**Background**

A farm equipment rental firm wants a quadcopter that sprays small and sloping fields, where tractors can't go. Customers fly it after half a day's training, rinse it badly and land it hard. The firm carries it in pickups, with several crops and customers in a day.

**Goals**

- Carry 10 litres (10 kg) of spray liquid and hover for 10 minutes fully loaded.
- Give thrust of at least 1.6 times the loaded weight at nominal battery voltage.
- Spray at up to 3.5 bar, over a strip at least 3 m wide from 2 m above the crop.
- Stow within 850 x 850 x 600 mm. One person makes it ready in five minutes without tools.
- Weigh at most 20 kg with battery and empty tank, so that two people lift it easily.
- Let the depot replace blades, arms and legs with common hand tools.
- Cost at most €3,000 to make, without battery.

**Constraints**

- Volume: 300 a year.
- Battery: the firm's own 44.4 V, 16 Ah packs, 200 x 155 x 75 mm and 4.2 kg. They are changed at the field's edge, often with the tank full.
- Nozzles: the firm's stock of nozzle sets with G1/4 union nuts.
- With its rotors turning, it stays within a 2 m square landing mat.
- It lands on stubble 80 mm high, and survives a landing at 3 g with a full tank.
- It works in sun, dust and drizzle at 0 to 40 °C, is wet with pesticide and liquid fertiliser, and is rinsed with a hose.

# The design

## What the numbers ask for

The mass budget is 15 kg with the battery, so 25 kg at take-off, or 245 N. Each rotor carries 61 N in hover, and 1.6 times that is 98 N. I size each arm for 150 N.

Four fifths of the pack is 44.4 × 16 × 0.8 = 568 Wh. Ten minutes then allows 3.4 kW in hover, which calls for large, slow propellers. I take 750 mm.

## Getting 1.8 m of aircraft into a pickup

Motors on a 1,500 mm diagonal leave 311 mm between neighbouring propeller discs (1,061 − 750). The turning blades span 1,811 mm, inside the 2 m mat.

| Choice | Taken | Rejected, and why |
|---|---|---|
| Arms | Fold sideways by 135° | Folding down from the same hinge leaves the motor's axis 442 − 390 = 52 mm above the ground, with the nozzle rod pointing in among the legs. Removable arms mean four power plugs and four hoses to join at every field. |
| Propellers | Two pivoting blades | A rigid one on a motor stowed 145 mm off centre reaches 145 + 375 = 520 mm. The limit is 425 mm. |
| Battery | Between tank and centre body, drawn out sideways | On the roof it needs a canopy that carries 4.2 kg at 3 g, or 124 N. |
| Arm tube | 7075 aluminium, 35 x 1.2 mm | Carbon of 35 x 2 mm saves about 0.1 kg over all arms, but costs more and corrodes aluminium fittings where fertiliser wets the joint. |

The hinges stand 360 mm from the centre. Folded, the aircraft measures about 730 x 700 mm over its blades, and 526 mm high.

## An arm that folds and still carries its motor

At the outer clamp the tube sees 150 N × 610 mm = 92 N m. Its section modulus is 1,041 mm³, so the stress is 88 MPa, against a yield of about 500 for 7075-T6. Fatigue at the rivet holes is to be tested.

The fold sees 150 × 390 = 58.5 N m. Thrust bends it up and a landing bends it down, so a latch on one side would leave the other weak. A ribbed sleeve works as a union nut: it screws onto the inner half with a 4 mm pitch, and its lip pulls the outer half home all round. Three turns free it, and then it slides clear. An O-ring in the lip drags against loosening. Creep of the sleeve's nylon under that pull is still to be worked out.

A coiled spring pin, 14 mm beside the arm's axis, is the pivot. Its drag holds a folded arm: about 2 N m, or 5 N at the motor. The hinge halves are 6061, which doesn't crack under the pin's lasting stress as 7075-T6 would.

## Rotor, motor and blade pull

| Per rotor | Needed | Available |
|---|---|---|
| Torque in loaded hover, 3,000 rpm | 2.2 N m | 2.5 N m rated |
| Torque at full throttle, fresh pack | 4.8 N m | 5 N m peak |
| Current at full throttle, fresh pack | 56 A | 60 A plug, 80 A controller |

On a fresh pack, 56 A × 50.4 V = 2.8 kW exceeds the motor's 2.6 kW, and torque has only 4% to spare, so the controllers must cap the throttle, at a value not yet set.

Direct drive needs no gearbox. A bought stator and magnet ring go into our own base and bell, on two sealed 6901 bearings that the depot can replace. Thrust runs from the shaft's head through its end screw and washer into the lower bearing.

At 4,400 rpm a blade of about 0.10 kg, centred 163 mm out, pulls 0.10 × 0.163 × 461² = 3.5 kN. A bronze sleeve moulded into its eye therefore turns on a 10 mm steel bush. The bush is sunk into hub and top plate, which takes the shear off the pivot screw.

## Liquid, from basket to nozzle

The tank hangs between two U-shaped skids, on two tube bearers. A bought 5 l/min, 3.5 bar diaphragm pump sits under its shallow rear end. The liquid passes a strainer, a 50 mesh filter, the pump, a flow meter and tees to four 8 mm hoses clipped under the arms.

Each nozzle hangs on a rod with a G1/4 end, below its motor. Opposite pairs stand 1.08 m apart across the flight, and every fan is turned to lie across it. Four size 015 tips pass about 2.6 l/min at 3.5 bar, so ten litres last some four minutes.

The outlet elbow is the lowest part between the skids, 110 mm above the ground.

## What each piece is made of

At 300 a year, costly tooling is left to pieces that one aircraft uses several times; single pieces get simple moulds or none.

| Pieces | Material | Process, and what it asks |
|---|---|---|
| Centre plates | 6061 | Laser cut, 2 mm flat |
| Clamps, motor mounts, hubs, leg brackets | 6061 | Milled; pocket corners take a cutter's radius |
| Motor base, bell, hinge halves | 6061 | Turned, then milled |
| Arm tubes | 7075 | Sawn and drilled |
| Legs, bearers | 6061 tube | Bent soft, then hardened to T6; 40 and 27 mm radii |
| Canopy | ASA | Thermoformed; sides lean 6° |
| Tank | HDPE | Rotomoulded, 3 mm wall, round corners, blind bosses for inserts |
| Tank necks | HDPE | Turned, then spin-welded |
| Blades, lock sleeves | PA6-GF30 | Injection moulded; the blade's deep eye is cored into thin walls |
| Hose clips | TPU | Injection moulded |
| Tank caps | PP | Injection moulded, threads cut afterwards |
| Shafts, bushes | 420 stainless | Turned |

The price aim decides aluminium over carbon, and a formed canopy and rotomoulded tank over large injection tools.

## Leads across a moving joint

Two 12 AWG leads and a signal lead run inside each arm and through a 17 mm bore in the hinge. They snake on both sides of it, which gives the slack for folding. The speed controller sits in the motor mount, and a pad passes its heat to the cover. The spray hose stays outside, and dips by 10 mm to pass under the lock sleeve.

The battery plug is the only isolator. Full throttle draws about 226 A; the plug takes 300 A at peak, and the pack has a 250 A fuse.

## Putting it together, and taking it apart

Arms, skids, tank and propellers are built aside. The arms drop over dowels in their saddles, which set length and roll; caps and upper plate close over them. The tank assembly then bolts to the leg brackets. Canopy, propellers and battery come last.

A blade comes out after two pivot screws and the hub's top plate. A leg is held by bolts and screws. An arm is changed as a bonded and riveted unit, and the motor head moves to the new one.

## Check against the brief

- **10 litres:** met; about 11 litres to the neck, by estimate.
- **10 minutes loaded:** missed as it stands. 568 Wh / 3.3 kW = 10.3 minutes on paper, at 15 kg with the battery. At 17 kg, which the pieces come near, power rises by (27 / 25)^1.5 and leaves about 9 minutes. Ten minutes allows 25 × (10.3 / 10)^(2/3) = 25.5 kg at take-off, so at least 1.5 kg must come out of the pieces, and more if the measured hover takes over 3.3 kW, or the propellers must grow and the motors and folded size be worked out anew. The hover's power is to be tested.
- **Thrust 1.6 times weight:** estimated at 4 × 123 / 245 = 2.0 on 44.4 V. To be tested.
- **3.5 bar:** not shown; the pump is rated for just that, and hoses and valves take some. Unless a test finds 3.5 bar at the nozzles, it needs a stronger pump.
- **3 m strip:** to be tested, since downwash reshapes the fans.
- **Stowed size:** met, 730 x 700 x 526 mm, with the folded blades laid along the body's sides. Nothing on the aircraft locks the rotors there, and a blade that swings outward exceeds the limit, so five hook-and-loop straps come with it. One of 25 x 3,000 mm goes round the four folded arms, a loop of about 2.5 m. On each arm, one like the battery's, 20 x 650 mm, ties the two blades to the tube in a loop of about 0.45 m. All come off by hand and stay on the ground; the model leaves them out.
- **Five minutes, no tools:** the folds and straps need none; time to be tested.
- **20 kg:** met on the 15 kg budget. A first sum of the pieces is nearer 17 kg, which also passes but eats into thrust and flight time.
- **Hand tools:** met for blades and legs. An arm also needs only hand tools, but the canopy and upper plate must come off, which loosens all four arm clamps.
- **€3,000:** not costed; the sum is due before release. Aluminium tube, the formed canopy and the rotomoulded tank serve it.
- **300 a year:** the processes suit it.
- **Firm's battery:** met in size; it slides out sideways with the tank full, and passes 6 mm under the nearest hoses. The firm has yet to confirm its plug, fuse and 226 A peak.
- **G1/4 nozzles:** met; every rod ends in that thread.
- **2 m mat:** met, 1,811 mm, if set down square; turned by 45° it spans 2,250 mm.
- **80 mm stubble:** met, 110 mm.
- **3 g landing:** missed if one leg lands alone, otherwise to be tested. With all four down, each leg sees 184 N × 150 mm = 27.6 N m, which is 93 MPa. One alone, on a slope, would see 372 MPa, above the 275 or so at which 6061-T6 yields, so stronger legs must be worked out; the bearers and the inserts in the tank are unproven.
- **Weather and chemicals:** the bay has a rim seal, collars and sealed sockets, but the motors are open. Both are to be tested by rinsing and with dust and fertiliser, and motors and controllers for heat at 40 °C.

Weak spots remain: the lock sleeve has no positive catch, and a folded arm can be knocked open until it is strapped. A sleeve left loose lets an arm fold in flight, so the groove behind the thread on the arm's inner half is to be painted red, which the model doesn't show yet. Screwed home, the sleeve reaches 1 mm past it, and red shows from a quarter turn open; the pilot must see no red beside any sleeve, and no strap, before take-off. Paint doesn't stop a sleeve from working loose in the air, so a safe lock is missed until each has a spring catch that engages only when it is screwed home and opens by hand. Still to be worked out are how the catch holds wherever a worn thread lets the sleeve stop, and how strong its spring must be against vibration. One failed rotor brings a quadcopter down, so the arms have no separate fuses. People must keep clear of it by a distance still to be worked out, from its height, speed and a thrown blade, and taught in the training. The blades' fatigue life under pull and bending needs a spin test. The compass, in the nose, still feels the power leads; its error at full throttle must be measured, and the compass moved if that is too large.

The model below still lacks the catches, the stronger legs and the cure for the flight time. All three hold up its release, and so do the throttle's cap, the sum of the costs and the distance that people must keep.

design.py (build123d, millimetres) builds the pieces and their assembly, and ends with product, the parts list, where each made piece names the folder of its shop programs. Its other words: bodies: what moves as one, the first standing still; joins: how the copies of a body hold; joints: a tree, each at 0 in the pose drawn; stops: copies that meet at the end of a range; cables: drawn only; order: each copy with the way it comes from, and how far; show: about six seconds of the product at work; carries: the load of its use; yearly: how many are made in a year; spec: the ratings, loads, sizes and flows of such a product; drives: what moves each axis; tools: tool points with their payload; balances: it walks, flies, swims or balances. Part 1 of 4:

FILE: design.py
"""Folding four-rotor crop sprayer, 10 litre class. The nose is at -y."""

import functools
import math
from typing import NamedTuple

from build123d import *


UP = (Align.CENTER, Align.CENTER, Align.MIN)
DOWN = (Align.CENTER, Align.CENTER, Align.MAX)
G14_D, G38_D, G14_PITCH = 13.16, 16.66, 1.337  # ISO 228 pipe threads G1/4 and G3/8, which have one pitch
PITCH = {3: 0.5, 4: 0.7, 5: 0.8, 6: 1, G14_D: G14_PITCH}
CLEAR = {3: 3.4, 4: 4.5, 5: 5.5}
BELOW, ABOVE = (0, 0, -1), (0, 0, 1)
SLIT_W, SLIP, LEAD_IN = 3, 0.1, 0.4  # a clamp's slit, the play of a machined piece in its socket, and the chamfer at a socket's mouth
TUBE_SLIP, GLUE_SLIP = 0.2, 0.3  # the play of drawn tube to EN 754-7 in a bolted socket, and in a glued one


class Drilled(NamedTuple):
    """A hole from `at` along `along`. tap: depth of its thread (d is then the thread's size); sink: countersink across."""
    at: tuple
    along: tuple
    d: float
    depth: float
    tap: float = 0
    sink: float = 0
    blind: bool = False


def polar(r, degrees):
    return r * math.cos(math.radians(degrees)), r * math.sin(math.radians(degrees))


def pitch_circle(d, count, first=45):
    return [polar(d / 2, first + k * 360 / count) for k in range(count)]


def four(x, y):
    return [(x, y), (-x, y), (-x, -y), (x, -y)]


def from_top(spots, z, d, depth, **more):
    return [Drilled((x, y, z), BELOW, d, depth, **more) for x, y in spots]


def pinch(x, z, width):
    """An M4 screw across a slit: clear in the +y jaw, tapped in the other."""
    jaw = (width - SLIT_W) / 2
    return [Drilled((x, width / 2, z), (0, -1, 0), CLEAR[4], jaw), Drilled((x, -width / 2, z), (0, 1, 0), 4, jaw, tap=jaw)]


def round_x(x, r, d, depth, **more):
    """Four holes that point at the X axis from above, below and both sides."""
    return [Drilled((x, r * y, r * z), (0, -y, -z), d, depth, **more) for y, z in ((0, 1), (1, 0), (0, -1), (-1, 0))]


# Arms. Sizes along an arm count from the aircraft's centre; arms 1 to 4 go anticlockwise from above, and arm 1 lies between +x and +y.
ARM_Z, MOTOR_R, ARM_ANGLES = 442, 750, (45, 135, 225, 315)
TUBE_D, TUBE_WALL = 35, 1.2
TUBE_START, FOLD_R, FOLD_ANGLE = 78, 360, 135
CLAMP_R = (88, 135)
DOWEL_D, DOWEL_LENGTH = 4, 8  # a dowel in the saddle's inner cradle enters the tube, and sets the arm's length and roll
BUNG_T, BUNG_PITCH, POWER_LEAD, SIGNAL_LEAD = 4, 8.5, 4, 3  # a foam bung closes each tube round its three leads
BUNG_SLIT = 0.5  # it goes onto the leads from the side, behind their plugs, and the tube presses the slit shut
RIVET_HOLE, RIVET_HEAD, RIVET_SUNK, RIVET_LENGTH = 3.3, 6, 0.35, 6  # countersunk blind rivets back up each glued tube joint
COLLAR_R, CLIP_R = 144, (260, 436, 588)
CLIP_W, CLIP_WALL, CLIP_DROP, HOSE_D, MAIN_HOSE_D, SOFT_BORE = 10, 2, 31, 8, 12, 34
CLIP_JAW, CLIP_MOUTH, CLIP_THROAT, CLIP_FLARE = 3, 5.5, 3.5, 35  # the jaws' wall, their gap, its depth under the hose's axis, and the lead-in's half angle
COLLAR = [(SOFT_BORE / 2, 0), (21, 0), (21, 12), (24, 12), (24, 15), (22.5, 16.5), (SOFT_BORE / 2, 16.5)]

# Folding joint, about the plane where its halves butt. A coiled spring pin, tight in fork and tongue, leaves no play and holds a folded arm by its drag.
# The sleeve is a union nut: it screws onto the root, and its lip draws the tip's neck against the root. An O-ring in the lip drags on the tip's cuff
# through every turn of the thread
CUFF_D, CUFF_LENGTH, CUFF_RIVET, TUBE_SEAT = 40, 62, 44, 10
NECK_D, NECK_LENGTH, LEAD_BORE, LEAD_FLARE, RIDGE_D, RIDGE_X = 46.9, 16, 17, 1.5, 52, (19.5, 22)
LOCK_D, LOCK_CORE, LOCK_PITCH, LOCK_GROOVE, LOCK_PLAY, LOCK_FROM, LOCK_TO = 50, 47, 4, 2.2, 0.2, 1, 13.5  # a square thread of three turns
LOCK_RELIEF, RELIEF_TO, LOCK_TRAVEL = 46.4, 18, 44
LOCK_CORD, CORD_GROOVE_D, CORD_GROOVE_W, CORD_X = 2, 43.3, 2.7, 20.5
PIVOT_Y, PIVOT_D, KNUCKLE_R, KNUCKLE_ROOT, KNUCKLE_ROOM = 14, 6, 6, 3, 8.8
FORK_H, TONGUE_H, FORK_GAP = 24, 14, 14.2
TONGUE_BORE, PIN_SPRUNG, PIN_BORE = 6.05, 6.08, 4  # the tongue's eye is the wider, so the pin stays with the fork; it is drawn nearly closed
SLEEVE_D, SLEEVE_X, SLEEVE_LENGTH, SLEEVE_RIBS, RIB_START = 55, -19, 45, 10, 5
MOUTH_D, SLEEVE_BORE, LIP_BORE = LOCK_D + 2 * LOCK_PLAY, LOCK_CORE + LOCK_PLAY, CUFF_D + 0.3
MOUTH_DEPTH, SLEEVE_RELIEF = -SLEEVE_X - LOCK_TO, (-SLEEVE_X - LOCK_FROM, 1.5 * LOCK_PITCH - SLEEVE_X - LOCK_FROM)
ROOT_GROOVE = -LOCK_TO - 2  # where the middle of each thread's groove starts; the sleeve's lies so that the pulling flanks nearly touch
SLEEVE_GROOVE = ROOT_GROOVE - LOCK_PITCH / 2 + 0.1 - SLEEVE_X
LIP_Z, TUBE_BORE = NECK_LENGTH - SLEEVE_X, TUBE_D + GLUE_SLIP
CORD_GROOVE = [CORD_X - SLEEVE_X + way * CORD_GROOVE_W / 2 for way in (-1, 1)]
HINGE_INSIDE = [(LEAD_BORE / 2, TUBE_SEAT - LEAD_FLARE), (LEAD_BORE / 2 + LEAD_FLARE, TUBE_SEAT), (TUBE_BORE / 2, TUBE_SEAT), (TUBE_BORE / 2, CUFF_LENGTH - 0.5), (TUBE_BORE / 2 + 0.5, CUFF_LENGTH)]
HINGE_CUFF = [(CUFF_D / 2 - 0.8, CUFF_LENGTH), (CUFF_D / 2, CUFF_LENGTH - 2.5)]
ROOT_CUFF = [*HINGE_CUFF, (CUFF_D / 2, RIDGE_X[1]), (RIDGE_D / 2 - 1, RIDGE_X[1]), (RIDGE_D / 2, RIDGE_X[1] - 1)]
ROOT_NOSE = [(LOCK_D / 2, LOCK_FROM + LEAD_IN), (LOCK_D / 2 - LEAD_IN, LOCK_FROM), (NECK_D / 2, LOCK_FROM), (NECK_D / 2, -KNUCKLE_R)]
ROOT_OUTSIDE = [*ROOT_CUFF, (RIDGE_D / 2, RIDGE_X[0]), (LOCK_D / 2, RIDGE_X[0]), (LOCK_D / 2, RELIEF_TO), (LOCK_RELIEF / 2, RELIEF_TO), (LOCK_RELIEF / 2, LOCK_TO), (LOCK_D / 2, LOCK_TO), *ROOT_NOSE]
TIP_OUTSIDE = [*HINGE_CUFF, (CUFF_D / 2, NECK_LENGTH), (NECK_D / 2 - LEAD_IN, NECK_LENGTH), (NECK_D / 2, NECK_LENGTH - LEAD_IN), (NECK_D / 2, -KNUCKLE_R)]
SLEEVE_MOUTH = [(MOUTH_D / 2 + LEAD_IN, 0), (MOUTH_D / 2, 2 * LEAD_IN), (MOUTH_D / 2, MOUTH_DEPTH)]
SLEEVE_LIP = [(SLEEVE_BORE / 2, LIP_Z - LEAD_IN), (SLEEVE_BORE / 2 - LEAD_IN, LIP_Z), (LIP_BORE / 2, LIP_Z), (LIP_BORE / 2, SLEEVE_LENGTH)]
SLEEVE_INSIDE = [*SLEEVE_MOUTH, (SLEEVE_BORE / 2, MOUTH_DEPTH), (SLEEVE_BORE / 2, SLEEVE_RELIEF[0]), *[(MOUTH_D / 2, z) for z in SLEEVE_RELIEF], (SLEEVE_BORE / 2, SLEEVE_RELIEF[1]), *SLEEVE_LIP]
CUFF_HOLES = {way: round_x(way * CUFF_RIVET, CUFF_D / 2, RIVET_HOLE, 3, sink=RIVET_HEAD + 2 * RIVET_SUNK) for way in (-1, 1)}

# Motor mount, about the point where the arm's and the motor's axes cross
MOUNT_X, MOUNT_W, MOUNT_Z, MOUNT_CORNERS, MOUNT_WALL, MOUNT_DECK, BAY_CORNER = (-56, 44), 60, (-14, 17), (8, 12), 2.5, 4, 22
SOCKET_D, SOCKET_BORE, SOCKET_X, SOCKET_FLOOR, SOCKET_WAY, DECK_BEVEL = 41, TUBE_D + TUBE_SLIP, -100, -60, 22, 2
LUG_W, LUG_LENGTH, LUG_Z, LUG_SCREW_Z, SLIT_LENGTH, KEY_X = 20, 11, -30, -25, 26, -67
MOTOR_PCD, LEAD_HOLE_R, LEAD_HOLE_D, COVER_T, COVER_EDGE = 44, 35, 11, 3, 6.6
DRAIN_D = 6  # in the cover, under the leads' grommet: what runs in there leaves before it rises into the arm
COVER_SPOTS = [(sum(MOUNT_X) / 2 + x, y) for x, y in four((MOUNT_X[1] - MOUNT_X[0]) / 2 - COVER_EDGE, MOUNT_W / 2 - COVER_EDGE)]
DECK_HOLES = from_top(pitch_circle(MOTOR_PCD, 4), MOUNT_Z[1], CLEAR[4], MOUNT_DECK) + from_top([(-LEAD_HOLE_R, 0)], MOUNT_Z[1], LEAD_HOLE_D, MOUNT_DECK)
BAY_HOLES = [Drilled((x, y, MOUNT_Z[0]), ABOVE, 3, 9, tap=7, blind=True) for x, y in COVER_SPOTS]
KEY_HOLE = Drilled((KEY_X, 0, SOCKET_D / 2), BELOW, 3, 4, tap=4)  # its screw pegs the tube, which keeps the motor level and on the arm
LUG_HOLES = pinch(SOCKET_X + LUG_LENGTH / 2, LUG_SCREW_Z, LUG_W)
# Four screws draw the speed controller onto its feet, which squeezes the pad that takes its heat into the cover
ESC_X, ESC_SIZE, ESC_PAD_T, ESC_FOOT, ESC_TAP = 6, (54, 40, 15), 1, (6, 0.8), 7
ESC_SPOTS = [(ESC_X + x, y) for x, y in four(23, 16)]
PHASE_X, PHASE_BEND = 30, 9.5  # the phase leads leave the controller's far end, which makes them long enough to plug while the cover hangs clear

# Motor
MOTOR_D, FOOT_T, FOOT_HOLE, STEP_D, TOWER_D, TOWER_H, TOWER_BORE = 92, 2.5, 15, 53, 30, 29, 20.5
BEARING_BORE, BEARING_D, BEARING_W, BEARING_Z = 12, 24, 6, (5, 23)  # 6901-2RS
BEARING_SEAT, FLOATING_SEAT = BEARING_D - 0.01, BEARING_D + 0.01  # M7 for the lower bearing, which takes the thrust, and H7 for the upper
PRELOAD_SPRING = (23.8, 20, 1.5)  # under the upper outer ring, which slides: it takes up the spacer's tolerance and preloads the pair
STATOR_D, STATOR_H, STATOR_Z, STATOR_SLOTS, MAGNETS, AIR_GAP = 84, 20, 6, 36, 42, 0.5
RING_BORE, RING_Z, RING_EDGE = 89, (4, 28), 0.3
BELL_BORE, BELL_CEILING, BELL_RIM, BELL_BOSS_D, BELL_TOP = 86, 32.5, 35, 36, 40
VENTS, VENT_H, VENT_CUTTER, VENT_DEPTH = 12, 3, 25, 4.5
SPIGOT_D, SPIGOT_H, SHAFT_PRESS, HUB_PCD, END_WASHER = 16, 2, 0.03, 28, (15.5, 1.5)
BASE_OUTSIDE = [(TOWER_D / 2 - 0.52, TOWER_H), (TOWER_D / 2 - 0.02, TOWER_H - 0.5), (TOWER_D / 2 - 0.02, STATOR_Z), (STEP_D / 2, STATOR_Z), (STEP_D / 2, FOOT_T), (MOTOR_D / 2 - 0.4, FOOT_T), (MOTOR_D / 2, FOOT_T - 0.4), (MOTOR_D / 2, 0)]
BASE_SEATS = [[(seat / 2 + LEAD_IN, end), (seat / 2, end + way * LEAD_IN), (seat / 2, floor), (TOWER_BORE / 2, floor)]
              for seat, end, way, floor in ((BEARING_SEAT, 0, 1, BEARING_Z[0] + BEARING_W), (FLOATING_SEAT, TOWER_H, -1, BEARING_Z[1] - PRELOAD_SPRING[2]))]
BASE_HOLES = from_top(pitch_circle(MOTOR_PCD, 4), STATOR_Z, 4, STATOR_Z, tap=STATOR_Z) + from_top(pitch_circle(2 * LEAD_HOLE_R, 6, 0), FOOT_T, FOOT_HOLE, FOOT_T)
BELL_LIP = STATOR_Z + STATOR_H
BELL_OUTSIDE = [(BELL_BOSS_D / 2 - 0.5, BELL_TOP), (BELL_BOSS_D / 2, BELL_TOP - 0.5), (BELL_BOSS_D / 2, BELL_RIM + 1.5), (MOTOR_D / 2 - 1, BELL_RIM), (MOTOR_D / 2, BELL_RIM - 1), (MOTOR_D / 2, RING_Z[1])]
BELL_SPIGOT = [(RING_BORE / 2 - 0.33, BELL_LIP), (RING_BORE / 2 - 0.03, BELL_LIP + 0.3), (RING_BORE / 2 - 0.03, RING_Z[1]), (MOTOR_D / 2, RING_Z[1])]
BELL_INSIDE = [(BELL_BORE / 2, BELL_LIP), (BELL_BORE / 2, BELL_CEILING), (BEARING_BORE / 2, BELL_CEILING)]
BELL_HOLES = from_top(pitch_circle(HUB_PCD, 4), BELL_TOP, 3, BELL_TOP - BELL_CEILING, tap=BELL_TOP - BELL_CEILING)
SHAFT_END = BEARING_Z[0] + 0.5  # short of the bearing's face, so that the end washer clamps the inner rings
SHAFT_OUTSIDE = [(BEARING_BORE / 2 - 0.4, SHAFT_END), (BEARING_BORE / 2, SHAFT_END + 0.4), (BEARING_BORE / 2, TOWER_H + 1), ((BEARING_BORE + SHAFT_PRESS) / 2, TOWER_H + 1.5), ((BEARING_BORE + SHAFT_PRESS) / 2, BELL_TOP),
                 (SPIGOT_D / 2 - 0.02, BELL_TOP), (SPIGOT_D / 2 - 0.02, BELL_TOP + SPIGOT_H)]
SHAFT_HOLE = Drilled((0, 0, SHAFT_END), ABOVE, 5, 14, tap=11, blind=True)
SHAFT_SPACER = (END_WASHER[0], BEARING_BORE + 0.1, BELL_CEILING - TOWER_H)
BEARING_SPACER = (*SHAFT_SPACER[:2], BEARING_Z[1] - BEARING_Z[0] - BEARING_W)

# Propeller, 750 mm by 11 inches of pitch, from the hub's underside
PROP_D, PROP_PITCH, BLADE_PIVOT, ROOT_R, ROOT_T, SHANK_T = 750, 279, 33, 15, 12, 6
EYE_BOSS, EYE_RIM, RIM_RAMP = 20, 3, 11  # a boss and a horseshoe rim on each face deepen the eye, and keep its walls fit to mould
HUB_R, HUB_EYE_R, HUB_T, POST_X, HUB_FLOOR, HUB_COUNTERBORE, HUB_PLATE_T = 18, 12.5, 7, 17, 4, 6, 3
# A blade pulls with up to 3.5 kN. A knurled bronze sleeve is moulded into its eye and turns on a bush, which is sunk into hub and plate and takes the shear
# off the screw. A wave spring between shims gives the friction, and has 0.4 of travel left each way for the root's tolerance and swelling
BUSH_D, BUSH_SUNK, EYE_D, SHIM, WAVE_GAP = 10, 1.5, 13, (20, 10.1, 0.5), 1
HUB_H = HUB_T + WAVE_GAP + ROOT_T + 2 * SHIM[2]
BUSH = (BUSH_D - 0.05, 5.2, HUB_H - HUB_T + 2 * BUSH_SUNK)
PIVOT_SPOTS = [(BLADE_PIVOT, 0), (-BLADE_PIVOT, 0)]
HUB_HOLES = from_top(PIVOT_SPOTS, HUB_T - BUSH_SUNK, 5, HUB_T - BUSH_SUNK, tap=HUB_T - BUSH_SUNK) + from_top(pitch_circle(HUB_PCD, 4), HUB_H, CLEAR[3], HUB_H)
HUB_PLATE_HOLES = [(x, y, CLEAR[5]) for x, y in PIVOT_SPOTS] + [(x, y, HUB_COUNTERBORE) for x, y in pitch_circle(HUB_PCD, 4)] + [(0, 0, 10), (21, 0, 7), (-21, 0, 7)]
# radius, leading edge, trailing edge, thickness, edge land, share of the helix angle, rise
BLADE = [(50, ROOT_R, -ROOT_R, SHANK_T, SHANK_T, 0, 0), (62, 16, -20, 6, 4.5, 0.2, 0), (75, 18, -33, 6.1, 2, 0.5, 0), (90, 21, -43, 6.2, 1, 0.8, 0), (112, 24, -47, 6.3, 0.8, 1, 0), (160, 25, -43, 6, 0.8, 1, 0),
         (240, 23, -32, 4.8, 0.8, 1, 0), (320, 18, -21, 3.3, 0.8, 1, 1), (355, 13, -16, 2.4, 0.8, 1, 2), (PROP_D / 2, 4, -13, 1.4, 0.8, 1, 2.5)]
CAMBER, BLADE_STEP = 0.025, 12.5  # the aerofoil, and the step along the blade from one section to the next
ROTOR_ANGLES = (142, 45, 93, 92)
BLADE_LAG = ((1, -2), (1, -2), (5.5, -3.5), (1, -2.5))

# Drop rod and nozzle, down from the mount's cover
ROD_X, ROD_D, ROD_LENGTH, INLET_Z, ROD_SCREW_Z = 14, 16, 105, -82, -26
INLET_X, INLET_FLAT = -6.5, 12  # a flat for the inlet fitting's seal
ROD_BORE, ROD_POCKET = 5, (9, 62)  # the liquid's way, and a dry pocket above it that saves weight
G14_LENGTH, NOZZLE_SEAL, NOZZLE_SEAL_SET = 10, (13, 6, 2), 1.6  # G1/4 stub for the nozzle holder, and the washer that seals its end
FLANGE_D, FLANGE_T, FLANGE_BOSS, FLANGE_H, FLANGE_PCD = 37, 3, 21, 32, 29
FLANGE_OUTSIDE = [(FLANGE_BOSS / 2 - 0.7, -FLANGE_H), (FLANGE_BOSS / 2, 0.7 - FLANGE_H), (FLANGE_BOSS / 2, -FLANGE_T), (FLANGE_D / 2 - 0.4, -FLANGE_T), (FLANGE_D / 2, 0.4 - FLANGE_T), (FLANGE_D / 2, 0)]
FLANGE_INSIDE = [((ROD_D + SLIP) / 2 + LEAD_IN, -FLANGE_H), ((ROD_D + SLIP) / 2, LEAD_IN - FLANGE_H), ((ROD_D + SLIP) / 2, 0)]
FLANGE_HOLES = from_top(pitch_circle(FLANGE_PCD, 4), 0, CLEAR[3], FLANGE_T) + [Drilled((-FLANGE_BOSS / 2, 0, ROD_SCREW_Z), (1, 0, 0), CLEAR[3], 4)]
ROD_OUTSIDE = [(G14_D / 2 - 1, -ROD_LENGTH - G14_LENGTH), (G14_D / 2, 1 - ROD_LENGTH - G14_LENGTH), (G14_D / 2, -ROD_LENGTH - 2.5), (5.6, -ROD_LENGTH - 2.5), (5.6, -ROD_LENGTH), (ROD_D / 2, -ROD_LENGTH), (ROD_D / 2, -0.5), (ROD_D / 2 - 0.5, 0)]
ROD_BORES = [Drilled((0, 0, -ROD_LENGTH - G14_LENGTH), ABOVE, ROD_BORE, ROD_LENGTH + G14_LENGTH + INLET_Z + 5, blind=True), Drilled((0, 0, 0), BELOW, *ROD_POCKET, blind=True)]
ROD_HOLES = [Drilled((-ROD_D / 2, 0, ROD_SCREW_Z), (1, 0, 0), 3, 4, tap=4), Drilled((INLET_X, 0, INLET_Z), (1, 0, 0), 6, 9, tap=7.5, blind=True)]
COVER_HOLES = from_top([(ROD_X + x, y) for x, y in pitch_circle(FLANGE_PCD, 4)], 0, 3, COVER_T, tap=COVER_T)
INLET_LENGTH, VALVE_Z, NOZZLE_LENGTH = 30, -37, 79

PLATE_T, UPPER_T, PLATFORM_T = 2, 2, 2
CLAMP_W, CLAMP_T, CLAMP_H, CLAMP_GAP, CLAMP_BOLT = 57, 9, 22, 1, 23.5
CLAMP_SPAN, WEB_T, WINDOW_CORNER = CLAMP_R[1] - CLAMP_R[0], 3, 6.2
WEB_KEY, WEB_KEY_TOP, WEB_NOTCH = 16, 4, 5.5  # a key on each of the saddle's webs enters the cap's, and carries an arm's shear across the split
DECK_Z = ARM_Z - CLAMP_H
UPPER_Z, UPPER_OPENING = ARM_Z + CLAMP_H, 146
GNSS, GNSS_Y, GNSS_SHELF = (42, 13), -168, 40  # the compass stands on a shelf in the nose, away from the power leads
CLAMP_SPOTS = [(Rot(0, 0, a) * Pos(r, way * CLAMP_BOLT)).position for a in ARM_ANGLES for r in CLAMP_R for way in (1, -1)]
CLAMP_SPOTS = [(p.X, p.Y) for p in CLAMP_SPOTS]
SADDLE_HOLES = from_top(four(CLAMP_SPAN / 2, CLAMP_BOLT), -CLAMP_GAP / 2, 4, CLAMP_H - CLAMP_GAP / 2, tap=CLAMP_H - CLAMP_GAP / 2)
CAP_HOLES = from_top(four(CLAMP_SPAN / 2, CLAMP_BOLT), -CLAMP_GAP / 2, CLEAR[4], CLAMP_H - CLAMP_GAP / 2)
SEAL_BULB, SEAL_H, SEAL_GAP, SEAL_TAIL, RIM_DROP = 5, 8, 3.5, (5, 4), 1  # a sponge P-section is stuck under the lower plate's edge, and the canopy squeezes its bulb
FLOOR_Z = DECK_Z - PLATE_T
RIM_Z = FLOOR_Z - RIM_DROP
DOWEL_HOLE = Drilled((-CLAMP_SPAN / 2, 0, -CLAMP_H), ABOVE, DOWEL_D, CLAMP_H - TUBE_D / 2 + 1)
RIM = [(0, 209), (60, 199), (86, 133), (135, 84)]  # a quarter of the canopy's rim: nose, nose corner, the arm's face
RIM_CORNERS, CANOPY_DRAFT, CANOPY_WALL, CANOPY_EDGE = (24, 14, 26), 6, 1.7, 5
ROOF = [(0, 98), (44, 98), (125, 84), (215, 56)]  # y, height over the rim: the flat crown, then the arc down to the nose
TAIL = [ROOF[1], (125, 87), (215, 63)]  # the tail stands higher
BROW_X, BROW_Y, BROW_H, BROW_SLOPE, BROW_DRAFT = 64, (68, 85), 1, 4, 55  # a raised panel on the crown ends in an arched brow: y of its corners and of its middle
ROOF_CROWN, SHOULDER = 620, [(62, 98), (104, 79), (140, 42)]  # the roof's radius across; x, height of the rounded sides
SCALLOP, SCALLOP_Z, SCALLOP_LEAN, SCALLOP_CORNER = [(58, 224), (84, 130), (160, 53)], 48, 22, 18  # the flanks lean in over the arms
NOTCH_W = 2 * COLLAR[1][0] - 0.4
BRACKET_Y, BRACKET_W, BRACKET_T, BRACKET_FOOT, BRACKET_H, BRACKET_PITCH, BRACKET_SCREW = 36, 22, 3, 21, 21, 11, 14
LEAN = math.radians(CANOPY_DRAFT)
PLATE_INSET = round(CANOPY_WALL / math.cos(LEAN) + SEAL_BULB / 2 * math.tan(LEAN) + SEAL_GAP, 1)
BRACKET_X = RIM[3][0] - (DECK_Z - RIM_Z) * math.tan(LEAN) - CANOPY_WALL / math.cos(LEAN)
SKIRT_WAY = (-math.cos(LEAN), 0, -math.sin(LEAN))
BRACKET_HOLES = from_top([(6 - BRACKET_FOOT, way * BRACKET_PITCH / 2) for way in (1, -1)], BRACKET_T, 3, BRACKET_T, tap=BRACKET_T) + [Drilled((-BRACKET_SCREW * math.sin(LEAN), 0, BRACKET_SCREW * math.cos(LEAN)), SKIRT_WAY, 3, BRACKET_T, tap=BRACKET_T)]
BRACKETS = [Pos(x, y, DECK_Z) * Rot(0, 0, 0 if x > 0 else 180) for x, y in four(BRACKET_X, BRACKET_Y)]
BRACKET_SPOTS = [((place * Pos(hole.at)).position.X, (place * Pos(hole.at)).position.Y) for place in BRACKETS for hole in BRACKET_HOLES[:2]]
SKIRT_AT = Vector(BRACKET_X, 0, DECK_Z - RIM_Z) + Vector(BRACKET_HOLES[2].at) - Vector(SKIRT_WAY) * CANOPY_WALL
CANOPY_HOLES = [Drilled((x, y, SKIRT_AT.Z), (math.copysign(SKIRT_WAY[0], -x), 0, SKIRT_WAY[2]), CLEAR[3], CANOPY_WALL + 0.5) for x, y in four(SKIRT_AT.X, BRACKET_Y)]
CANOPY_WASHER, WASHER_SET = (8, 3, 1.5), 1.3
BOARD_SIZE, BOARD_CORNER, BOARD_T, BOARD_SPOTS, BOARD_SPACER, PLATFORM_SPACER = (116, 128), 30, 2, four(14, 40), 10, 25
BOARD_Z = DECK_Z + BOARD_SPACER
PLATFORM_Z, PLATFORM_SIZE = BOARD_Z + BOARD_T + PLATFORM_SPACER, (44, 92)
XT60_R, XT60_SIZE, XT60_PITCH, PLUG_H = 48, (8.2, 15.6, 9), 7.2, 14
FEED_SPOTS, XT30_SIZE, XT30_PITCH = [(-50, 9), (-50, -9)], (5.2, 10.2, 8), 5  # fused sockets for the pump and the power module
BATTERY_PAD = (10, 54)  # where the battery socket's leads are soldered into the board
BATTERY_HOLE, XT60_HOLE, XT30_HOLE = 5.4, 4.5, 1.8
INLET_Y, INLET_SIZE, INLET_PITCH, LAMP_AT = 166, (32, 14), 42, (42, 165)
LAMP_HOLE = 10  # it passes the lamp's plug, and the lamp's adhesive pad seals it
BULKHEAD_SPOTS, BULKHEAD_D = [(-44, 114), (-44, -114)], 16  # sealed M12 sockets for the pump and the flow meter
BREATHER_Y, BREATHER_D = 90, 3  # two holes in the floor, sheltered by the battery, keep the bay and its barometer at the outside pressure
LOWER_HOLES = (from_top(CLAMP_SPOTS, PLATE_T, CLEAR[4], PLATE_T) + from_top(BRACKET_SPOTS + BOARD_SPOTS + [(way * INLET_PITCH / 2, INLET_Y) for way in (1, -1)], PLATE_T, CLEAR[3], PLATE_T))
TEE_Y, TEE_SCREW = 134, 12
TEES = [Pos(0, way * TEE_Y, FLOOR_Z) * Rot(0, 0, way * 90) * Rot(180, 0, 0) for way in (-1, 1)]
LOWER_HOLES += from_top(four(TEE_SCREW, TEE_Y - TEE_SCREW), PLATE_T, CLEAR[3], PLATE_T) + from_top([LAMP_AT], PLATE_T, LAMP_HOLE, PLATE_T)

# Landing gear
LEG_D, LEG_WALL, LEG_BEND, LEG_TOP, LEG_KNEE = 18, 1.5, 40, 139, 346
PAD_D, PAD_END, PAD_TOP = 34, 165, 76
SKID_X, SKID_Y, SKID_Z, JOINT_X = 273, 207, PAD_D / 2, 117
BRACKET_RING, BRACKET_LENGTH, STEM_W, STEM_Z, STEM_SLIT, LEG_SEAT, LEG_BOLT_Z = 41, 26, 24, -50, 24, -22, -42
LEG_R = LEG_TOP * math.sqrt(2)
LEG_BORE, LEG_LEAD_IN, LEG_CHAMFER = LEG_D + TUBE_SLIP, 1, 0.5
LEG_BOLT_HOLE = Drilled((0, STEM_W / 2, LEG_BOLT_Z), (0, -1, 0), CLEAR[4], STEM_W)
RING_HOLES = round_x(0, BRACKET_RING / 2, RIVET_HOLE, 4, sink=RIVET_HEAD + 2 * RIVET_SUNK)[1::2]
COUPLER_D, COUPLER_LENGTH, COUPLER_SCREW = 24, 30, 7
COUPLER_HOLES = from_top([(COUPLER_SCREW, 0), (-COUPLER_SCREW, 0)], COUPLER_D / 2, CLEAR[3], 4) + [Drilled((way * COUPLER_SCREW, 0, -COUPLER_D / 2), ABOVE, 3, 4, tap=4) for way in (1, -1)]
GROUND_HOLES = from_top([(way * (JOINT_X - COUPLER_SCREW), 0) for way in (1, -1)], LEG_D / 2, CLEAR[3], LEG_D)
TEE_Z, TEE_H, TEE_REACH, TEE_BOLT = 381, 18, 26, 18
TEE_HOLES = [Drilled((x, STEM_W / 2, 0), (0, -1, 0), CLEAR[3], STEM_W) for x in (0, -TEE_BOLT)]
LEG_PATH = [(LEG_TOP, LEG_TOP, ARM_Z + LEG_SEAT), (LEG_TOP, LEG_TOP, LEG_KNEE), (SKID_X, SKID_Y, SKID_Z), (JOINT_X, SKID_Y, SKID_Z)]
ACROSS = Vector(-1, 1, 0).normalized()
LEG_HOLES = [Drilled(tuple(Vector(LEG_TOP, LEG_TOP, ARM_Z + LEG_BOLT_Z) + ACROSS * LEG_D / 2), tuple(-ACROSS), CLEAR[4], LEG_D), Drilled((LEG_TOP, LEG_TOP + LEG_D / 2, TEE_Z), (0, -1, 0), CLEAR[3], LEG_D),
             Drilled((JOINT_X + COUPLER_SCREW, SKID_Y, SKID_Z + LEG_D / 2), BELOW, CLEAR[3], LEG_D)]
LEG_WAY = (Vector(LEG_PATH[2]) - Vector(LEG_PATH[1])).normalized()
PAD_PATH = [tuple(Vector(LEG_PATH[2]) + LEG_WAY * (PAD_TOP + 6 - SKID_Z) / LEG_WAY.Z), LEG_PATH[2], (PAD_END, SKID_Y, SKID_Z)]

# Arm tubes, from their inner ends
INNER_LENGTH = FOLD_R - TUBE_SEAT - TUBE_START
OUTER_LENGTH = MOTOR_R + SOCKET_FLOOR - FOLD_R - TUBE_SEAT
INNER_HOLES = round_x(FOLD_R - CUFF_RIVET - TUBE_START, TUBE_D / 2, RIVET_HOLE, 2) + round_x(LEG_R - TUBE_START, TUBE_D / 2, RIVET_HOLE, 2)[1::2]
INNER_HOLES += [Drilled((CLAMP_R[0] - TUBE_START, 0, -TUBE_D / 2), ABOVE, DOWEL_D + SLIP, 2)]
OUTER_HOLES = round_x(CUFF_RIVET - TUBE_SEAT, TUBE_D / 2, RIVET_HOLE, 2) + from_top([(OUTER_LENGTH + KEY_X - SOCKET_FLOOR, 0)], TUBE_D / 2, RIVET_HOLE, 2)

# Tank, from the middle of its top
TANK_Z, TANK_SIZE, TANK_CORNER, TANK_EDGES, TANK_WALL, TANK_DRAFT = 321, (284, 396, 140), 68, (14, 42), 3, 1.5
ARCH_R, ARCH_DEPTH = 110, 9
PANEL_X, PANEL_TOP, PANEL_STEP, PANEL_LEAN, PANEL_BEVEL = 73, -15, 2, 4, 30  # the front is a sunk panel that leans in, between two bevels
BEAD_R, BEAD_DEPTH, BEAD_LENGTH = 32, 4, 140  # two beads stiffen the top and let the straps pass
TANK_LUG, TANK_LUG_AT = (52, 60, 46), (103, -166, -27)
SPOUT_R, SPOUT_H, SPOUT_FLARE, FILLER_Y, FILLER_D, FILLER_H, FILLER_BORE = 56, 44, 30, 232, 70, 25, 58
SUMP_D, SUMP_H, SUMP_Y, OUTLET_D, OUTLET_H, OUTLET_BORE = (92, 52), 10, -16, 36, 22, 20
SUMP_Z = -TANK_SIZE[2] - SUMP_H
# The necks are turned and spin-welded into the tank, and the caps' threads are cut after moulding
NECK_PITCH, NECK_FLANGE, NECK_RELIEF, NECK_SPIGOT, NECK_PLAY = 3, (5, 3), 4.5, 2, 0.6
NECK_LIP = 1.2  # narrow, so that a hand can press it into a seal of 45 Shore
GASKET_T, GASKET_SET, CAP_WALL, FILLER_CAP_H, OUTLET_CAP_H, VENT_D = 2, 1.7, 2.5, 21, 18, 6
INSERTS = {4: (6.5, 0.75, 8), 5: (8, 1, 10)}  # by the screw's size: the outer thread, its pitch and its length
INSERT_PROUD, POCKET_D, POCKET_DEPTH = 1.5, {4: 5.8, 5: 7}, 11.5
TRAY_SIZE, TRAY_T, TRAY_CORNER, TONGUE_W, TONGUE_DROP = (174, 368), 1.5, 20, 24, 17
TRAY_Z = TANK_Z + INSERT_PROUD
BATTERY, STRAP_Y, STRAP_W, STRAP_T = (155, 200, 75), 55, 20, 1.2  # the pack stands on the tray under the centre body
MAT_SIZE, MAT_X = (24, 156, 1), 52
STOP_Y, STOP_W, STOP_H = BATTERY[1] / 2 + 1, 24, 18  # four tabs, lanced from the tray and bent up, hold the pack fore and aft
BUCKLE_Z, STRAP_TAIL = 62, 56  # each strap turns back through a buckle on the pack's +x side
BATTERY_Z = TRAY_Z + TRAY_T + MAT_SIZE[2]
BEARER_D, BEARER_WALL, BEARER_BEND, BEARER_Y, BEARER_X = 12, 1.5, 27, 175, (95, 70)
# Each tank clamp is a seat and a cap. The seat is screwed into the tank under the bearer and at the end of its foot, near the tank's wall;
# the rear feet reach past the spout to the corners
FRONT_REACH, REAR_REACH, SEAT_FOOT = 32, 54, (14, 4)
SEAT_X, SEAT_W, SEAT_T, SEAT_H, SEAT_FLOOR, SEAT_COUNTERBORE, SEAT_BOLT, SEAT_CAP_H = 36, 28, 14, 11.5, 2.5, 10, 10, 9
BEARER_Z = TRAY_Z + TRAY_T + SEAT_H
BEARER_HALF = [(LEG_TOP - LEG_D / 2 - 0.5, LEG_TOP, TEE_Z), (BEARER_X[0], LEG_TOP, TEE_Z), (BEARER_X[1], BEARER_Y, BEARER_Z)]
BEARER_PATH = BEARER_HALF + [(-x, y, z) for x, y, z in reversed(BEARER_HALF)]
BEARER_HOLES = [Drilled((way * (LEG_TOP - TEE_BOLT), LEG_TOP + BEARER_D / 2, TEE_Z), (0, -1, 0), CLEAR[3], BEARER_D) for way in (1, -1)]
SEAT_HOLES = {reach: [Drilled((x, 0, floor - SEAT_H), BELOW, CLEAR[5], floor) for x, floor in ((0, SEAT_FLOOR), (reach, SEAT_FOOT[1]))] for reach in (REAR_REACH, FRONT_REACH)}
SEAT_TAPS = from_top([(0, SEAT_BOLT), (0, -SEAT_BOLT)], -CLAMP_GAP / 2, 3, SEAT_H - CLAMP_GAP / 2, tap=SEAT_H - CLAMP_GAP / 2)
SEAT_CAP_HOLES = from_top([(0, SEAT_BOLT), (0, -SEAT_BOLT)], -CLAMP_GAP / 2, CLEAR[3], SEAT_CAP_H - CLAMP_GAP / 2)
SEAT_SPOTS = four(SEAT_X, BEARER_Y) + four(SEAT_X + REAR_REACH, BEARER_Y)[:2] + four(SEAT_X + FRONT_REACH, BEARER_Y)[2:]
PUMP_BAY, RAMP, RAMP_CORNERS = (88, 68), 26, (48, 10)  # where the deep part of the tank ends and the depth behind it; the ramp between
PUMP_Y, PUMP_FEET, PUMP_AXIS, PUMP_PORT = 124, (33, 18), -30, (40, 66)
PUMP_SPOTS = [(x, PUMP_Y + y) for x, y in four(*PUMP_FEET)]
PUMP_Z = TANK_Z - PUMP_BAY[1] - INSERT_PROUD
TANK_MOUTHS = [Drilled(at, along, bore + 2 * NECK_SPIGOT + NECK_PLAY, TANK_WALL + 1) for at, along, bore in (((0, FILLER_Y, 0), BELOW, FILLER_BORE), ((0, SUMP_Y, SUMP_Z), ABOVE, OUTLET_BORE))]
SEAT_POCKETS = from_top(SEAT_SPOTS, 0, POCKET_D[5], POCKET_DEPTH)
PUMP_POCKETS = [Drilled((x, y, -PUMP_BAY[1]), ABOVE, POCKET_D[4], POCKET_DEPTH) for x, y in PUMP_SPOTS]

# Manifold on the leg under arm 3: x runs up the leg, y to the rear
MANIFOLD_SIZE, MANIFOLD_T, MANIFOLD_DOWN, P_CLIP_X, P_CLIP_Y, P_CLIP_T = (124, 66), 1.5, 78, 38, 17, 1
METER_AT, METER_SCREW, MAIN_TEE_AT = (-26, 46), 19, (46, 46)
LEFT_WAY = Vector(-LEG_WAY.X, -LEG_WAY.Y, LEG_WAY.Z)
MANIFOLD = Plane(Vector(-LEG_TOP, -LEG_TOP, LEG_KNEE) + LEFT_WAY * MANIFOLD_DOWN, x_dir=-LEFT_WAY, z_dir=(-LEFT_WAY).cross(Vector(0, 1, 0))).location
MANIFOLD_EDGE = 9
MANIFOLD_HOLES = ([(way * P_CLIP_X, P_CLIP_Y, CLEAR[4]) for way in (1, -1)] + [(METER_AT[0], METER_AT[1] + way * METER_SCREW, CLEAR[3]) for way in (1, -1)]
                  + [(MAIN_TEE_AT[0] - TEE_SCREW - 2, MAIN_TEE_AT[1] + way * (TEE_SCREW + 2), CLEAR[3]) for way in (1, -1)])


def outline(points, plane=Plane.XY):
    with BuildSketch(plane) as sketch:
        with BuildLine():
            Polyline(*points, close=True)
        make_face()
    return sketch.sketch


def half_section(points):
    """Radius and height of a turned piece, ready to revolve about Z."""
    return outline(points, Plane.XZ)


def rod(at, along, d, length, mode=Mode.ADD):
    with Locations(Plane(at, z_dir=along)):
        Cylinder(d / 2, length, align=UP, mode=mode)


def lead_in(at, along, d, size=LEAD_IN):
    """Chamfers the mouth of a bore."""
    with Locations(Plane(at, z_dir=along)):
        Cone(d / 2 + size, d / 2, size, align=UP, mode=Mode.SUBTRACT)


def drill(holes):
    for hole in holes:
        r, core = hole.d / 2, (hole.d - PITCH.get(hole.d, 0) * bool(hole.tap)) / 2
        mouth = [(hole.sink / 2, 0), (r, hole.sink / 2 - r)] if hole.sink else [(r, 0)]
        step = [(r, hole.tap), (core, hole.tap)] if hole.blind and hole.tap else []
        point = [(core, hole.depth), (0, hole.depth + 0.6 * core)] if hole.blind else [(r, hole.depth), (0, hole.depth)]
        plane = Plane(hole.at, z_dir=hole.along)
        revolve(plane.location * half_section([(0, 0), *mouth, *step, *point]), Axis(hole.at, hole.along), mode=Mode.SUBTRACT)


def ring(d, bore, length, z=0, edge=0.0):
    with BuildPart() as part:
        with BuildSketch(Plane.XY.offset(z)):
            Circle(d / 2)
            Circle(bore / 2, mode=Mode.SUBTRACT)
        extrude(amount=length)
        if edge:
            chamfer(part.edges().filter_by(GeomType.CIRCLE), edge)
    return part.part


def bent_tube(points, radius, d, bore):
    with BuildPart() as part:
        with BuildLine() as path:
            FilletPolyline(*points, radius=radius)
        with BuildSketch(Plane(points[0], z_dir=Vector(points[1]) - Vector(points[0]))):
            Circle(d / 2)
            Circle(bore / 2, mode=Mode.SUBTRACT)
        sweep(path=path.wire())
    return part.part


def straight_tube(d, wall, start, length, holes):
    with BuildPart() as part:
        with BuildSketch(Plane.YZ.offset(start)):
            Circle(d / 2)
            Circle(d / 2 - wall, mode=Mode.SUBTRACT)
        extrude(amount=length)
        drill(holes)
    return part.part


# ---- Centre body

def rim_sketch(inset):
    """The canopy's rim, drawn in by inset: two rounded noses, four faces for the arms, two straight sides."""
    nose, *corners = RIM
    with BuildSketch() as sketch:
        with BuildLine():
            for way in (1, -1):
                ThreePointArc((-corners[0][0], way * corners[0][1]), (0, way * nose[1]), (corners[0][0], way * corners[0][1]))
                Polyline(*[(way * x, y) for x, y in corners], *[(way * x, -y) for x, y in reversed(corners)])
        make_face()
        for (x, y), radius in zip(corners, RIM_CORNERS):
            fillet([v for v in sketch.vertices() if math.hypot(abs(v.X) - x, abs(v.Y) - y) < 0.01], radius)
        if inset:
            offset(amount=-inset)
    return sketch.sketch


def arched(left, right, inset, ridge):
    """An arc to each side, drawn in by inset, joined over the middle and closed far below."""
    sides = []
    for way, arc in ((-1, left), (1, right)):
        points = [Vector(way * x, y) for x, y in arc]
        centre = Edge.make_three_point_arc(*points).arc_center
        sides.append([p + (centre - p).normalized() * inset for p in points])
    (a, _, c), (b, _, d) = sides
    with BuildSketch() as sketch:
        with BuildLine():
            for side in sides:
                ThreePointArc(*side)
            Polyline(a, *[(0, a.Y + ridge)][:bool(ridge)], b)
            Polyline(c, (c.X, -50), (d.X, -50), d)
        make_face()
    return sketch.sketch


def brow(inset, crown):
    """The panel on the crown, as a solid that reaches down into the roof."""
    top, sunk, reach = ROOF[0][1] + BROW_H - inset, 10, BROW_Y[1] + 25
    with BuildPart() as panel:
        with BuildSketch(Plane.XY.offset(ROOF[0][1] - sunk - inset)):
            with BuildLine():
                for way in (1, -1):
                    ThreePointArc((-BROW_X, way * BROW_Y[0]), (0, way * BROW_Y[1]), (BROW_X, way * BROW_Y[0]))
                    Line((way * BROW_X, -BROW_Y[0]), (way * BROW_X, BROW_Y[0]))
            make_face()
            offset(amount=0.7 * sunk * math.tan(math.radians(BROW_DRAFT)) - inset / 2, kind=Kind.INTERSECTION)
        extrude(amount=sunk + 2 * BROW_H, dir=ABOVE)
        draft(panel.faces().filter_by(lambda f: abs(f.normal_at().Z) < 0.1), Plane.XY.offset(ROOF[0][1] - sunk - inset), BROW_DRAFT)
        half = [(ROOF[1][0], top), (reach, top - (reach - ROOF[1][0]) * math.tan(math.radians(BROW_SLOPE))), (reach, 0)]
        revolve(outline([*half, *[(-y, z) for y, z in reversed(half)]], Plane.YZ).rotate(crown, -25), crown, 50, mode=Mode.INTERSECT)
    return panel.part


@functools.cache
def canopy_body(inset, below=0):
    """The canopy as a solid, inset from its skin and carried on below its rim."""
    with BuildPart() as flanks:
        with BuildSketch(Plane.XY.offset(SCALLOP_Z - 20)) as plan:
            half = [*reversed(SCALLOP), *[(-x, y) for x, y in SCALLOP]]
            add(outline([(way * x, way * y) for way in (1, -1) for x, y in half]))
            fillet([v for v in plan.vertices() if abs(abs(v.X) - SCALLOP[1][0]) < 0.01], SCALLOP_CORNER)
        extrude(amount=ROOF[0][1] + 22 - SCALLOP_Z, dir=ABOVE)
        draft(flanks.faces().filter_by(lambda f: abs(f.normal_at().Z) < 0.1), Plane.XY.offset(SCALLOP_Z - inset / math.sin(math.radians(SCALLOP_LEAN))), SCALLOP_LEAN)
        with Locations((0, 0, SCALLOP_Z - 20)):
            Box(500, 500, SCALLOP_Z, align=DOWN)
    crown = Axis((0, 0, ROOF[0][1] - ROOF_CROWN), (0, 1, 0))
    with BuildPart() as body:
        extrude(Pos(0, 0, -below) * rim_sketch(inset / math.cos(LEAN) - below * math.tan(LEAN)), ROOF[0][1] + below + 2, dir=ABOVE)
        draft(body.faces().filter_by(lambda f: abs(f.normal_at().Z) < 0.1), Plane.XY.offset(-below), CANOPY_DRAFT)
        revolve((Plane.YZ * arched(ROOF[1:], TAIL, inset, 0)).rotate(crown, -25), crown, 50, mode=Mode.INTERSECT)
        extrude(Plane.XZ * arched(SHOULDER, SHOULDER, inset, 20), RIM[0][1] + 20, both=True, mode=Mode.INTERSECT)
        add(flanks.part, mode=Mode.INTERSECT)
        fillet(body.edges().filter_by(lambda e: e.bounding_box().min.Z > 20), CANOPY_EDGE - inset)
        add(brow(inset, crown))
    return body.part


def notch_sketch():
    with BuildSketch(Plane.YZ) as notch:
        with Locations((0, ARM_Z - RIM_Z)):
            Circle(NOTCH_W / 2)
            Rectangle(NOTCH_W, 40, align=(Align.CENTER, Align.MAX))
    return notch.sketch


def make_canopy():
    with BuildPart() as canopy:
        add(canopy_body(0))
        add(canopy_body(CANOPY_WALL, 2), mode=Mode.SUBTRACT)
        for angle in ARM_ANGLES[:2]:
            extrude(Rot(0, 0, angle) * notch_sketch(), MOTOR_R / 3, both=True, mode=Mode.SUBTRACT)
        drill(CANOPY_HOLES)
    return canopy.part


def make_lower_plate():
    with BuildPart() as plate:
        with BuildSketch():
            add(rim_sketch(PLATE_INSET))
            with Locations((0, INLET_Y)):
                RectangleRounded(INLET_SIZE[0] + 0.4, INLET_SIZE[1] + 0.4, 3.2, mode=Mode.SUBTRACT)
            with Locations(*BULKHEAD_SPOTS):
                Circle((BULKHEAD_D + 0.3) / 2, mode=Mode.SUBTRACT)
            with Locations((0, BREATHER_Y), (0, -BREATHER_Y)):
                Circle(BREATHER_D / 2, mode=Mode.SUBTRACT)
        extrude(amount=PLATE_T)
        drill(LOWER_HOLES)
    return plate.part


def make_upper_plate():
    with BuildPart() as plate:
        with BuildSketch() as sketch:
            corners = [(Rot(0, 0, a) * Pos(CLAMP_R[1] + 7, way * (CLAMP_W / 2 + 3))).position for a in ARM_ANGLES for way in (-1, 1)]
            add(outline(corners))
            Rectangle(GNSS_SHELF, -GNSS_Y, align=(Align.CENTER, Align.MAX))
            fillet(sketch.vertices().filter_by(lambda v: v.Y > GNSS_Y + 1), 10)
            with Locations((0, GNSS_Y)):
                Circle(GNSS_SHELF / 2)
            Circle(UPPER_OPENING / 2, mode=Mode.SUBTRACT)
        extrude(amount=UPPER_T)
        drill(from_top(CLAMP_SPOTS, UPPER_T, CLEAR[4], UPPER_T))
    return plate.part


def make_platform():
    with BuildPart() as plate:
        with BuildSketch():
            RectangleRounded(*PLATFORM_SIZE, 8)
        extrude(amount=PLATFORM_T)
        drill(from_top(BOARD_SPOTS, PLATFORM_T, CLEAR[3], PLATFORM_T))
    return plate.part


def make_board():
    with BuildPart() as board:
        with BuildSketch() as sketch:
            Rectangle(*BOARD_SIZE)
            chamfer(sketch.vertices(), BOARD_CORNER)
            with Locations(*BOARD_SPOTS):
                Circle(1.6, mode=Mode.SUBTRACT)
            for places, pitch, hole in (([Rot(0, 0, angle) * Pos(XT60_R, 0) * Rot(0, 0, 90) for angle in ARM_ANGLES], XT60_PITCH, XT60_HOLE), ([Pos(0, BATTERY_PAD[1])], 2 * BATTERY_PAD[0], BATTERY_HOLE),
                                        ([Pos(*spot) * Rot(0, 0, 90) for spot in FEED_SPOTS], XT30_PITCH, XT30_HOLE)):
                with Locations(*places), GridLocations(pitch, 0, 2, 1):
                    Circle(hole / 2, mode=Mode.SUBTRACT)
        extrude(amount=BOARD_T)
    return board.part


def clamp_half(width, height, length, bore, holes):
    """The lower half of a clamp round a tube that lies along X."""
    with BuildPart() as half:
        with BuildSketch(Plane.YZ):
            with Locations((0, -CLAMP_GAP / 2)):
                Rectangle(width, height - CLAMP_GAP / 2, align=(Align.CENTER, Align.MAX))
            Circle(bore / 2, mode=Mode.SUBTRACT)
        extrude(amount=length / 2, both=True)
        chamfer(half.edges().filter_by(Axis.X).filter_by(lambda e: abs(e.center().Y) < width / 2 - 1), 0.6)
        drill(holes)
    return half.part


def arm_clamp(holes):
    """Two cradles in line, joined by a web at each side."""
    with BuildPart() as half:
        add(clamp_half(CLAMP_W, CLAMP_H, CLAMP_SPAN + CLAMP_T, TUBE_D, holes))
        with BuildSketch():
            RectangleRounded(CLAMP_SPAN - CLAMP_T, CLAMP_W - 2 * WEB_T, WINDOW_CORNER)
        extrude(amount=-CLAMP_H, mode=Mode.SUBTRACT)
    return half.part


def make_saddle():
    with BuildPart() as saddle:
        add(arm_clamp(SADDLE_HOLES))
        with BuildSketch(Plane.XY.offset(WEB_KEY_TOP)):
            with GridLocations(0, CLAMP_W - WEB_T, 1, 2):
                Rectangle(WEB_KEY - SLIP, WEB_T)
        extrude(amount=-WEB_KEY_TOP - CLAMP_GAP / 2)
        drill([DOWEL_HOLE])
    return saddle.part


def make_clamp_cap():
    with BuildPart() as cap:
        add(arm_clamp(CAP_HOLES))
        Box(WEB_KEY, CLAMP_W, WEB_NOTCH, align=DOWN, mode=Mode.SUBTRACT)
    return cap.part

def make_canopy_bracket():
    """An angle whose upright leans in with the canopy's side; the origin is where its outer faces meet."""
    top = (-BRACKET_H * math.sin(LEAN), BRACKET_H * math.cos(LEAN))
    inner = BRACKET_T * math.tan(math.pi / 4 + LEAN / 2)
    with BuildPart() as bracket:
        with BuildSketch(Plane.XZ) as sketch:
            add(outline([(-BRACKET_FOOT, 0), (0, 0), top, (top[0] + BRACKET_T * SKIRT_WAY[0], top[1] + BRACKET_T * SKIRT_WAY[2]), (-inner, BRACKET_T), (-BRACKET_FOOT, BRACKET_T)]))
            fillet(sketch.vertices().sort_by_distance((-inner, BRACKET_T, 0))[0], BRACKET_T)
            fillet(sketch.vertices().sort_by_distance((0, 0, 0))[0], 2 * BRACKET_T)
        extrude(amount=BRACKET_W / 2, both=True)
        drill(BRACKET_HOLES)
    return bracket.part


def make_root_collar():
    """Along Z, with +x downward: a square heel fills the canopy's notch under the tube, and presses on the deck and the rim seal."""
    with BuildPart() as collar:
        revolve(half_section(COLLAR))
        with BuildSketch():
            Rectangle(CLAMP_H + 0.3, 2 * COLLAR[1][0], align=(Align.MIN, Align.CENTER))
            Circle(SOFT_BORE / 2, mode=Mode.SUBTRACT)
        extrude(amount=COLLAR[2][1])
    return collar.part


def make_tube_bung():
    with BuildPart() as bung:
        with BuildSketch():
            Circle(TUBE_D / 2 - TUBE_WALL + 0.7)
            Circle(SIGNAL_LEAD / 2, mode=Mode.SUBTRACT)
            with GridLocations(0, 2 * BUNG_PITCH, 1, 2):
                Circle(POWER_LEAD / 2, mode=Mode.SUBTRACT)
            with Locations((0, -BUNG_PITCH)):
                Rectangle(BUNG_SLIT, TUBE_D, align=(Align.CENTER, Align.MIN), mode=Mode.SUBTRACT)
        extrude(amount=BUNG_T)
    return bung.part


# ---- Arms

def make_inner_tube():
    return straight_tube(TUBE_D, TUBE_WALL, 0, INNER_LENGTH, INNER_HOLES)


def make_outer_tube():
    return straight_tube(TUBE_D, TUBE_WALL, 0, OUTER_LENGTH, OUTER_HOLES)


def knuckle_sketch(way):
    """A hinge half from above: the butting face, the knuckle, and the wedge face that meets its mate's when folded."""
    reach = CUFF_LENGTH + 5
    with BuildSketch() as sketch:
        add(outline([(0, -LOCK_D), (0, PIVOT_Y), (way * reach, PIVOT_Y + reach / math.tan(math.radians(FOLD_ANGLE / 2))), (way * reach, -LOCK_D)][::-way]))
        with Locations((0, PIVOT_Y)):
            Circle(KNUCKLE_R)
        fillet([v for v in sketch.vertices() if abs(math.hypot(v.X, v.Y - PIVOT_Y) - KNUCKLE_R) < 0.01 and way * v.X > -0.01 and abs(v.Y - PIVOT_Y) > 0.01], KNUCKLE_ROOT)
    return sketch.sketch


def square_thread(place, inner_d, outer_d, start, turns):
    """Cuts the lock's right-handed groove about the Z axis of place."""
    with BuildPart(mode=Mode.PRIVATE) as turn:
        with BuildLine() as helix:
            Helix(LOCK_PITCH, LOCK_PITCH, (inner_d + outer_d) / 4)
        with BuildSketch(Plane.XZ) as groove:
            with Locations(((inner_d + outer_d) / 4, 0)):
                Rectangle((outer_d - inner_d) / 2, LOCK_GROOVE)
        sweep(groove.sketch, helix.wire(), is_frenet=True)
    for k in range(turns):
        add(place * Pos(0, 0, start + k * LOCK_PITCH) * turn.part, mode=Mode.SUBTRACT)


def hinge_half(way, outside, knuckle_h, pivot_d):
    section = [(LEAD_BORE / 2, -KNUCKLE_R), *HINGE_INSIDE, *outside]
    with BuildPart() as half:
        revolve(outline([(way * x, -r) for r, x in section]), Axis.X)
        extrude(knuckle_sketch(way), LOCK_D, both=True, mode=Mode.INTERSECT)
        for up in (1, -1):
            rod((0, PIVOT_Y, up * knuckle_h / 2), (0, 0, up), 2 * KNUCKLE_ROOM, LOCK_D / 2, Mode.SUBTRACT)
        rod((0, PIVOT_Y, -knuckle_h), ABOVE, pivot_d, 2 * knuckle_h, Mode.SUBTRACT)
        drill(CUFF_HOLES[way])
    return half.part


def make_hinge_root():
    with BuildPart() as root:
        add(hinge_half(-1, ROOT_OUTSIDE, FORK_H, PIVOT_D))
        square_thread(Rot(0, 90, 0), LOCK_CORE, LOCK_D + 1, ROOT_GROOVE, 4)
        with Locations((0, PIVOT_Y, 0)):
            Box(2 * KNUCKLE_ROOM, 2 * PIVOT_Y, FORK_GAP, mode=Mode.SUBTRACT)
    return root.part


def make_hinge_tip():
    return hinge_half(1, TIP_OUTSIDE, TONGUE_H, TONGUE_BORE)


def sleeve_body(inside):
    """The lock sleeve without its thread, along Z from its mouth."""
    r, ribbed, taper = SLEEVE_D / 2, LIP_Z, math.tan(math.radians(0.8))
    with BuildPart() as body:
        revolve(half_section([(0, 0), (r - 0.6, 0), (r - 0.1, 1.5), (r, RIB_START), (r - taper * ribbed, ribbed), (r - 3.6, SLEEVE_LENGTH), (0, SLEEVE_LENGTH)]))
        with PolarLocations(r - 1.3, SLEEVE_RIBS):
            with Locations((0, 0, RIB_START)):
                Cone(1.9, 1.4, ribbed - RIB_START - 1, align=UP)
        revolve(half_section([(0, 0), *inside, (0, SLEEVE_LENGTH)]), mode=Mode.SUBTRACT)
    return body.part


def make_lock_sleeve():
    with BuildPart() as sleeve:
        add(sleeve_body(SLEEVE_INSIDE))
        rod((0, 0, CORD_GROOVE[0]), ABOVE, CORD_GROOVE_D, CORD_GROOVE_W, Mode.SUBTRACT)
        square_thread(Pos(0, 0, 0), SLEEVE_BORE - 1, LOCK_D + LOCK_PLAY, SLEEVE_GROOVE, 5)
    return sleeve.part


def make_hose_clip():
    """A soft ring that is stretched onto the arm, with an open eye for the hose below it."""
    with BuildPart() as clip:
        with BuildSketch(Plane.YZ) as sketch:
            Circle(TUBE_D / 2 + CLIP_WALL)
            with Locations((0, -CLIP_DROP)):
                Circle(HOSE_D / 2 + CLIP_JAW)
                Rectangle(3, CLIP_DROP, align=(Align.CENTER, Align.MIN))
        extrude(amount=CLIP_W / 2, both=True, taper=1)
        rod((-CLIP_W, 0, 0), (1, 0, 0), SOFT_BORE, 2 * CLIP_W, Mode.SUBTRACT)
        with BuildSketch(Plane.YZ):
            with Locations((0, -CLIP_DROP)):
                Circle(HOSE_D / 2)
                Rectangle(CLIP_MOUTH, HOSE_D, align=(Align.CENTER, Align.MAX))
            with Locations((0, -CLIP_DROP - CLIP_THROAT)):
                Trapezoid(CLIP_MOUTH + 2 * HOSE_D * math.tan(math.radians(CLIP_FLARE)), HOSE_D, 90 - CLIP_FLARE, align=(Align.CENTER, Align.MAX))
        extrude(amount=CLIP_W, both=True, mode=Mode.SUBTRACT)
    return clip.part


def mount_sketch(inset, corners=MOUNT_CORNERS):
    with BuildSketch() as sketch:
        with Locations((sum(MOUNT_X) / 2, 0)):
            Rectangle(MOUNT_X[1] - MOUNT_X[0] - 2 * inset, MOUNT_W - 2 * inset)
        for end, radius in zip((0, -1), corners):
            fillet(sketch.vertices().group_by(Axis.X)[end], radius)
    return sketch.sketch


def socket_sketch():
    with BuildSketch(Plane.YZ.offset(SOCKET_X)) as sketch:
        Circle(SOCKET_D / 2)
        Rectangle(LUG_W, -LUG_Z, align=(Align.CENTER, Align.MAX))
        fillet(sketch.vertices().filter_by(lambda v: LUG_Z + 1 < v.Y < -1), 6.2)
    return sketch.sketch
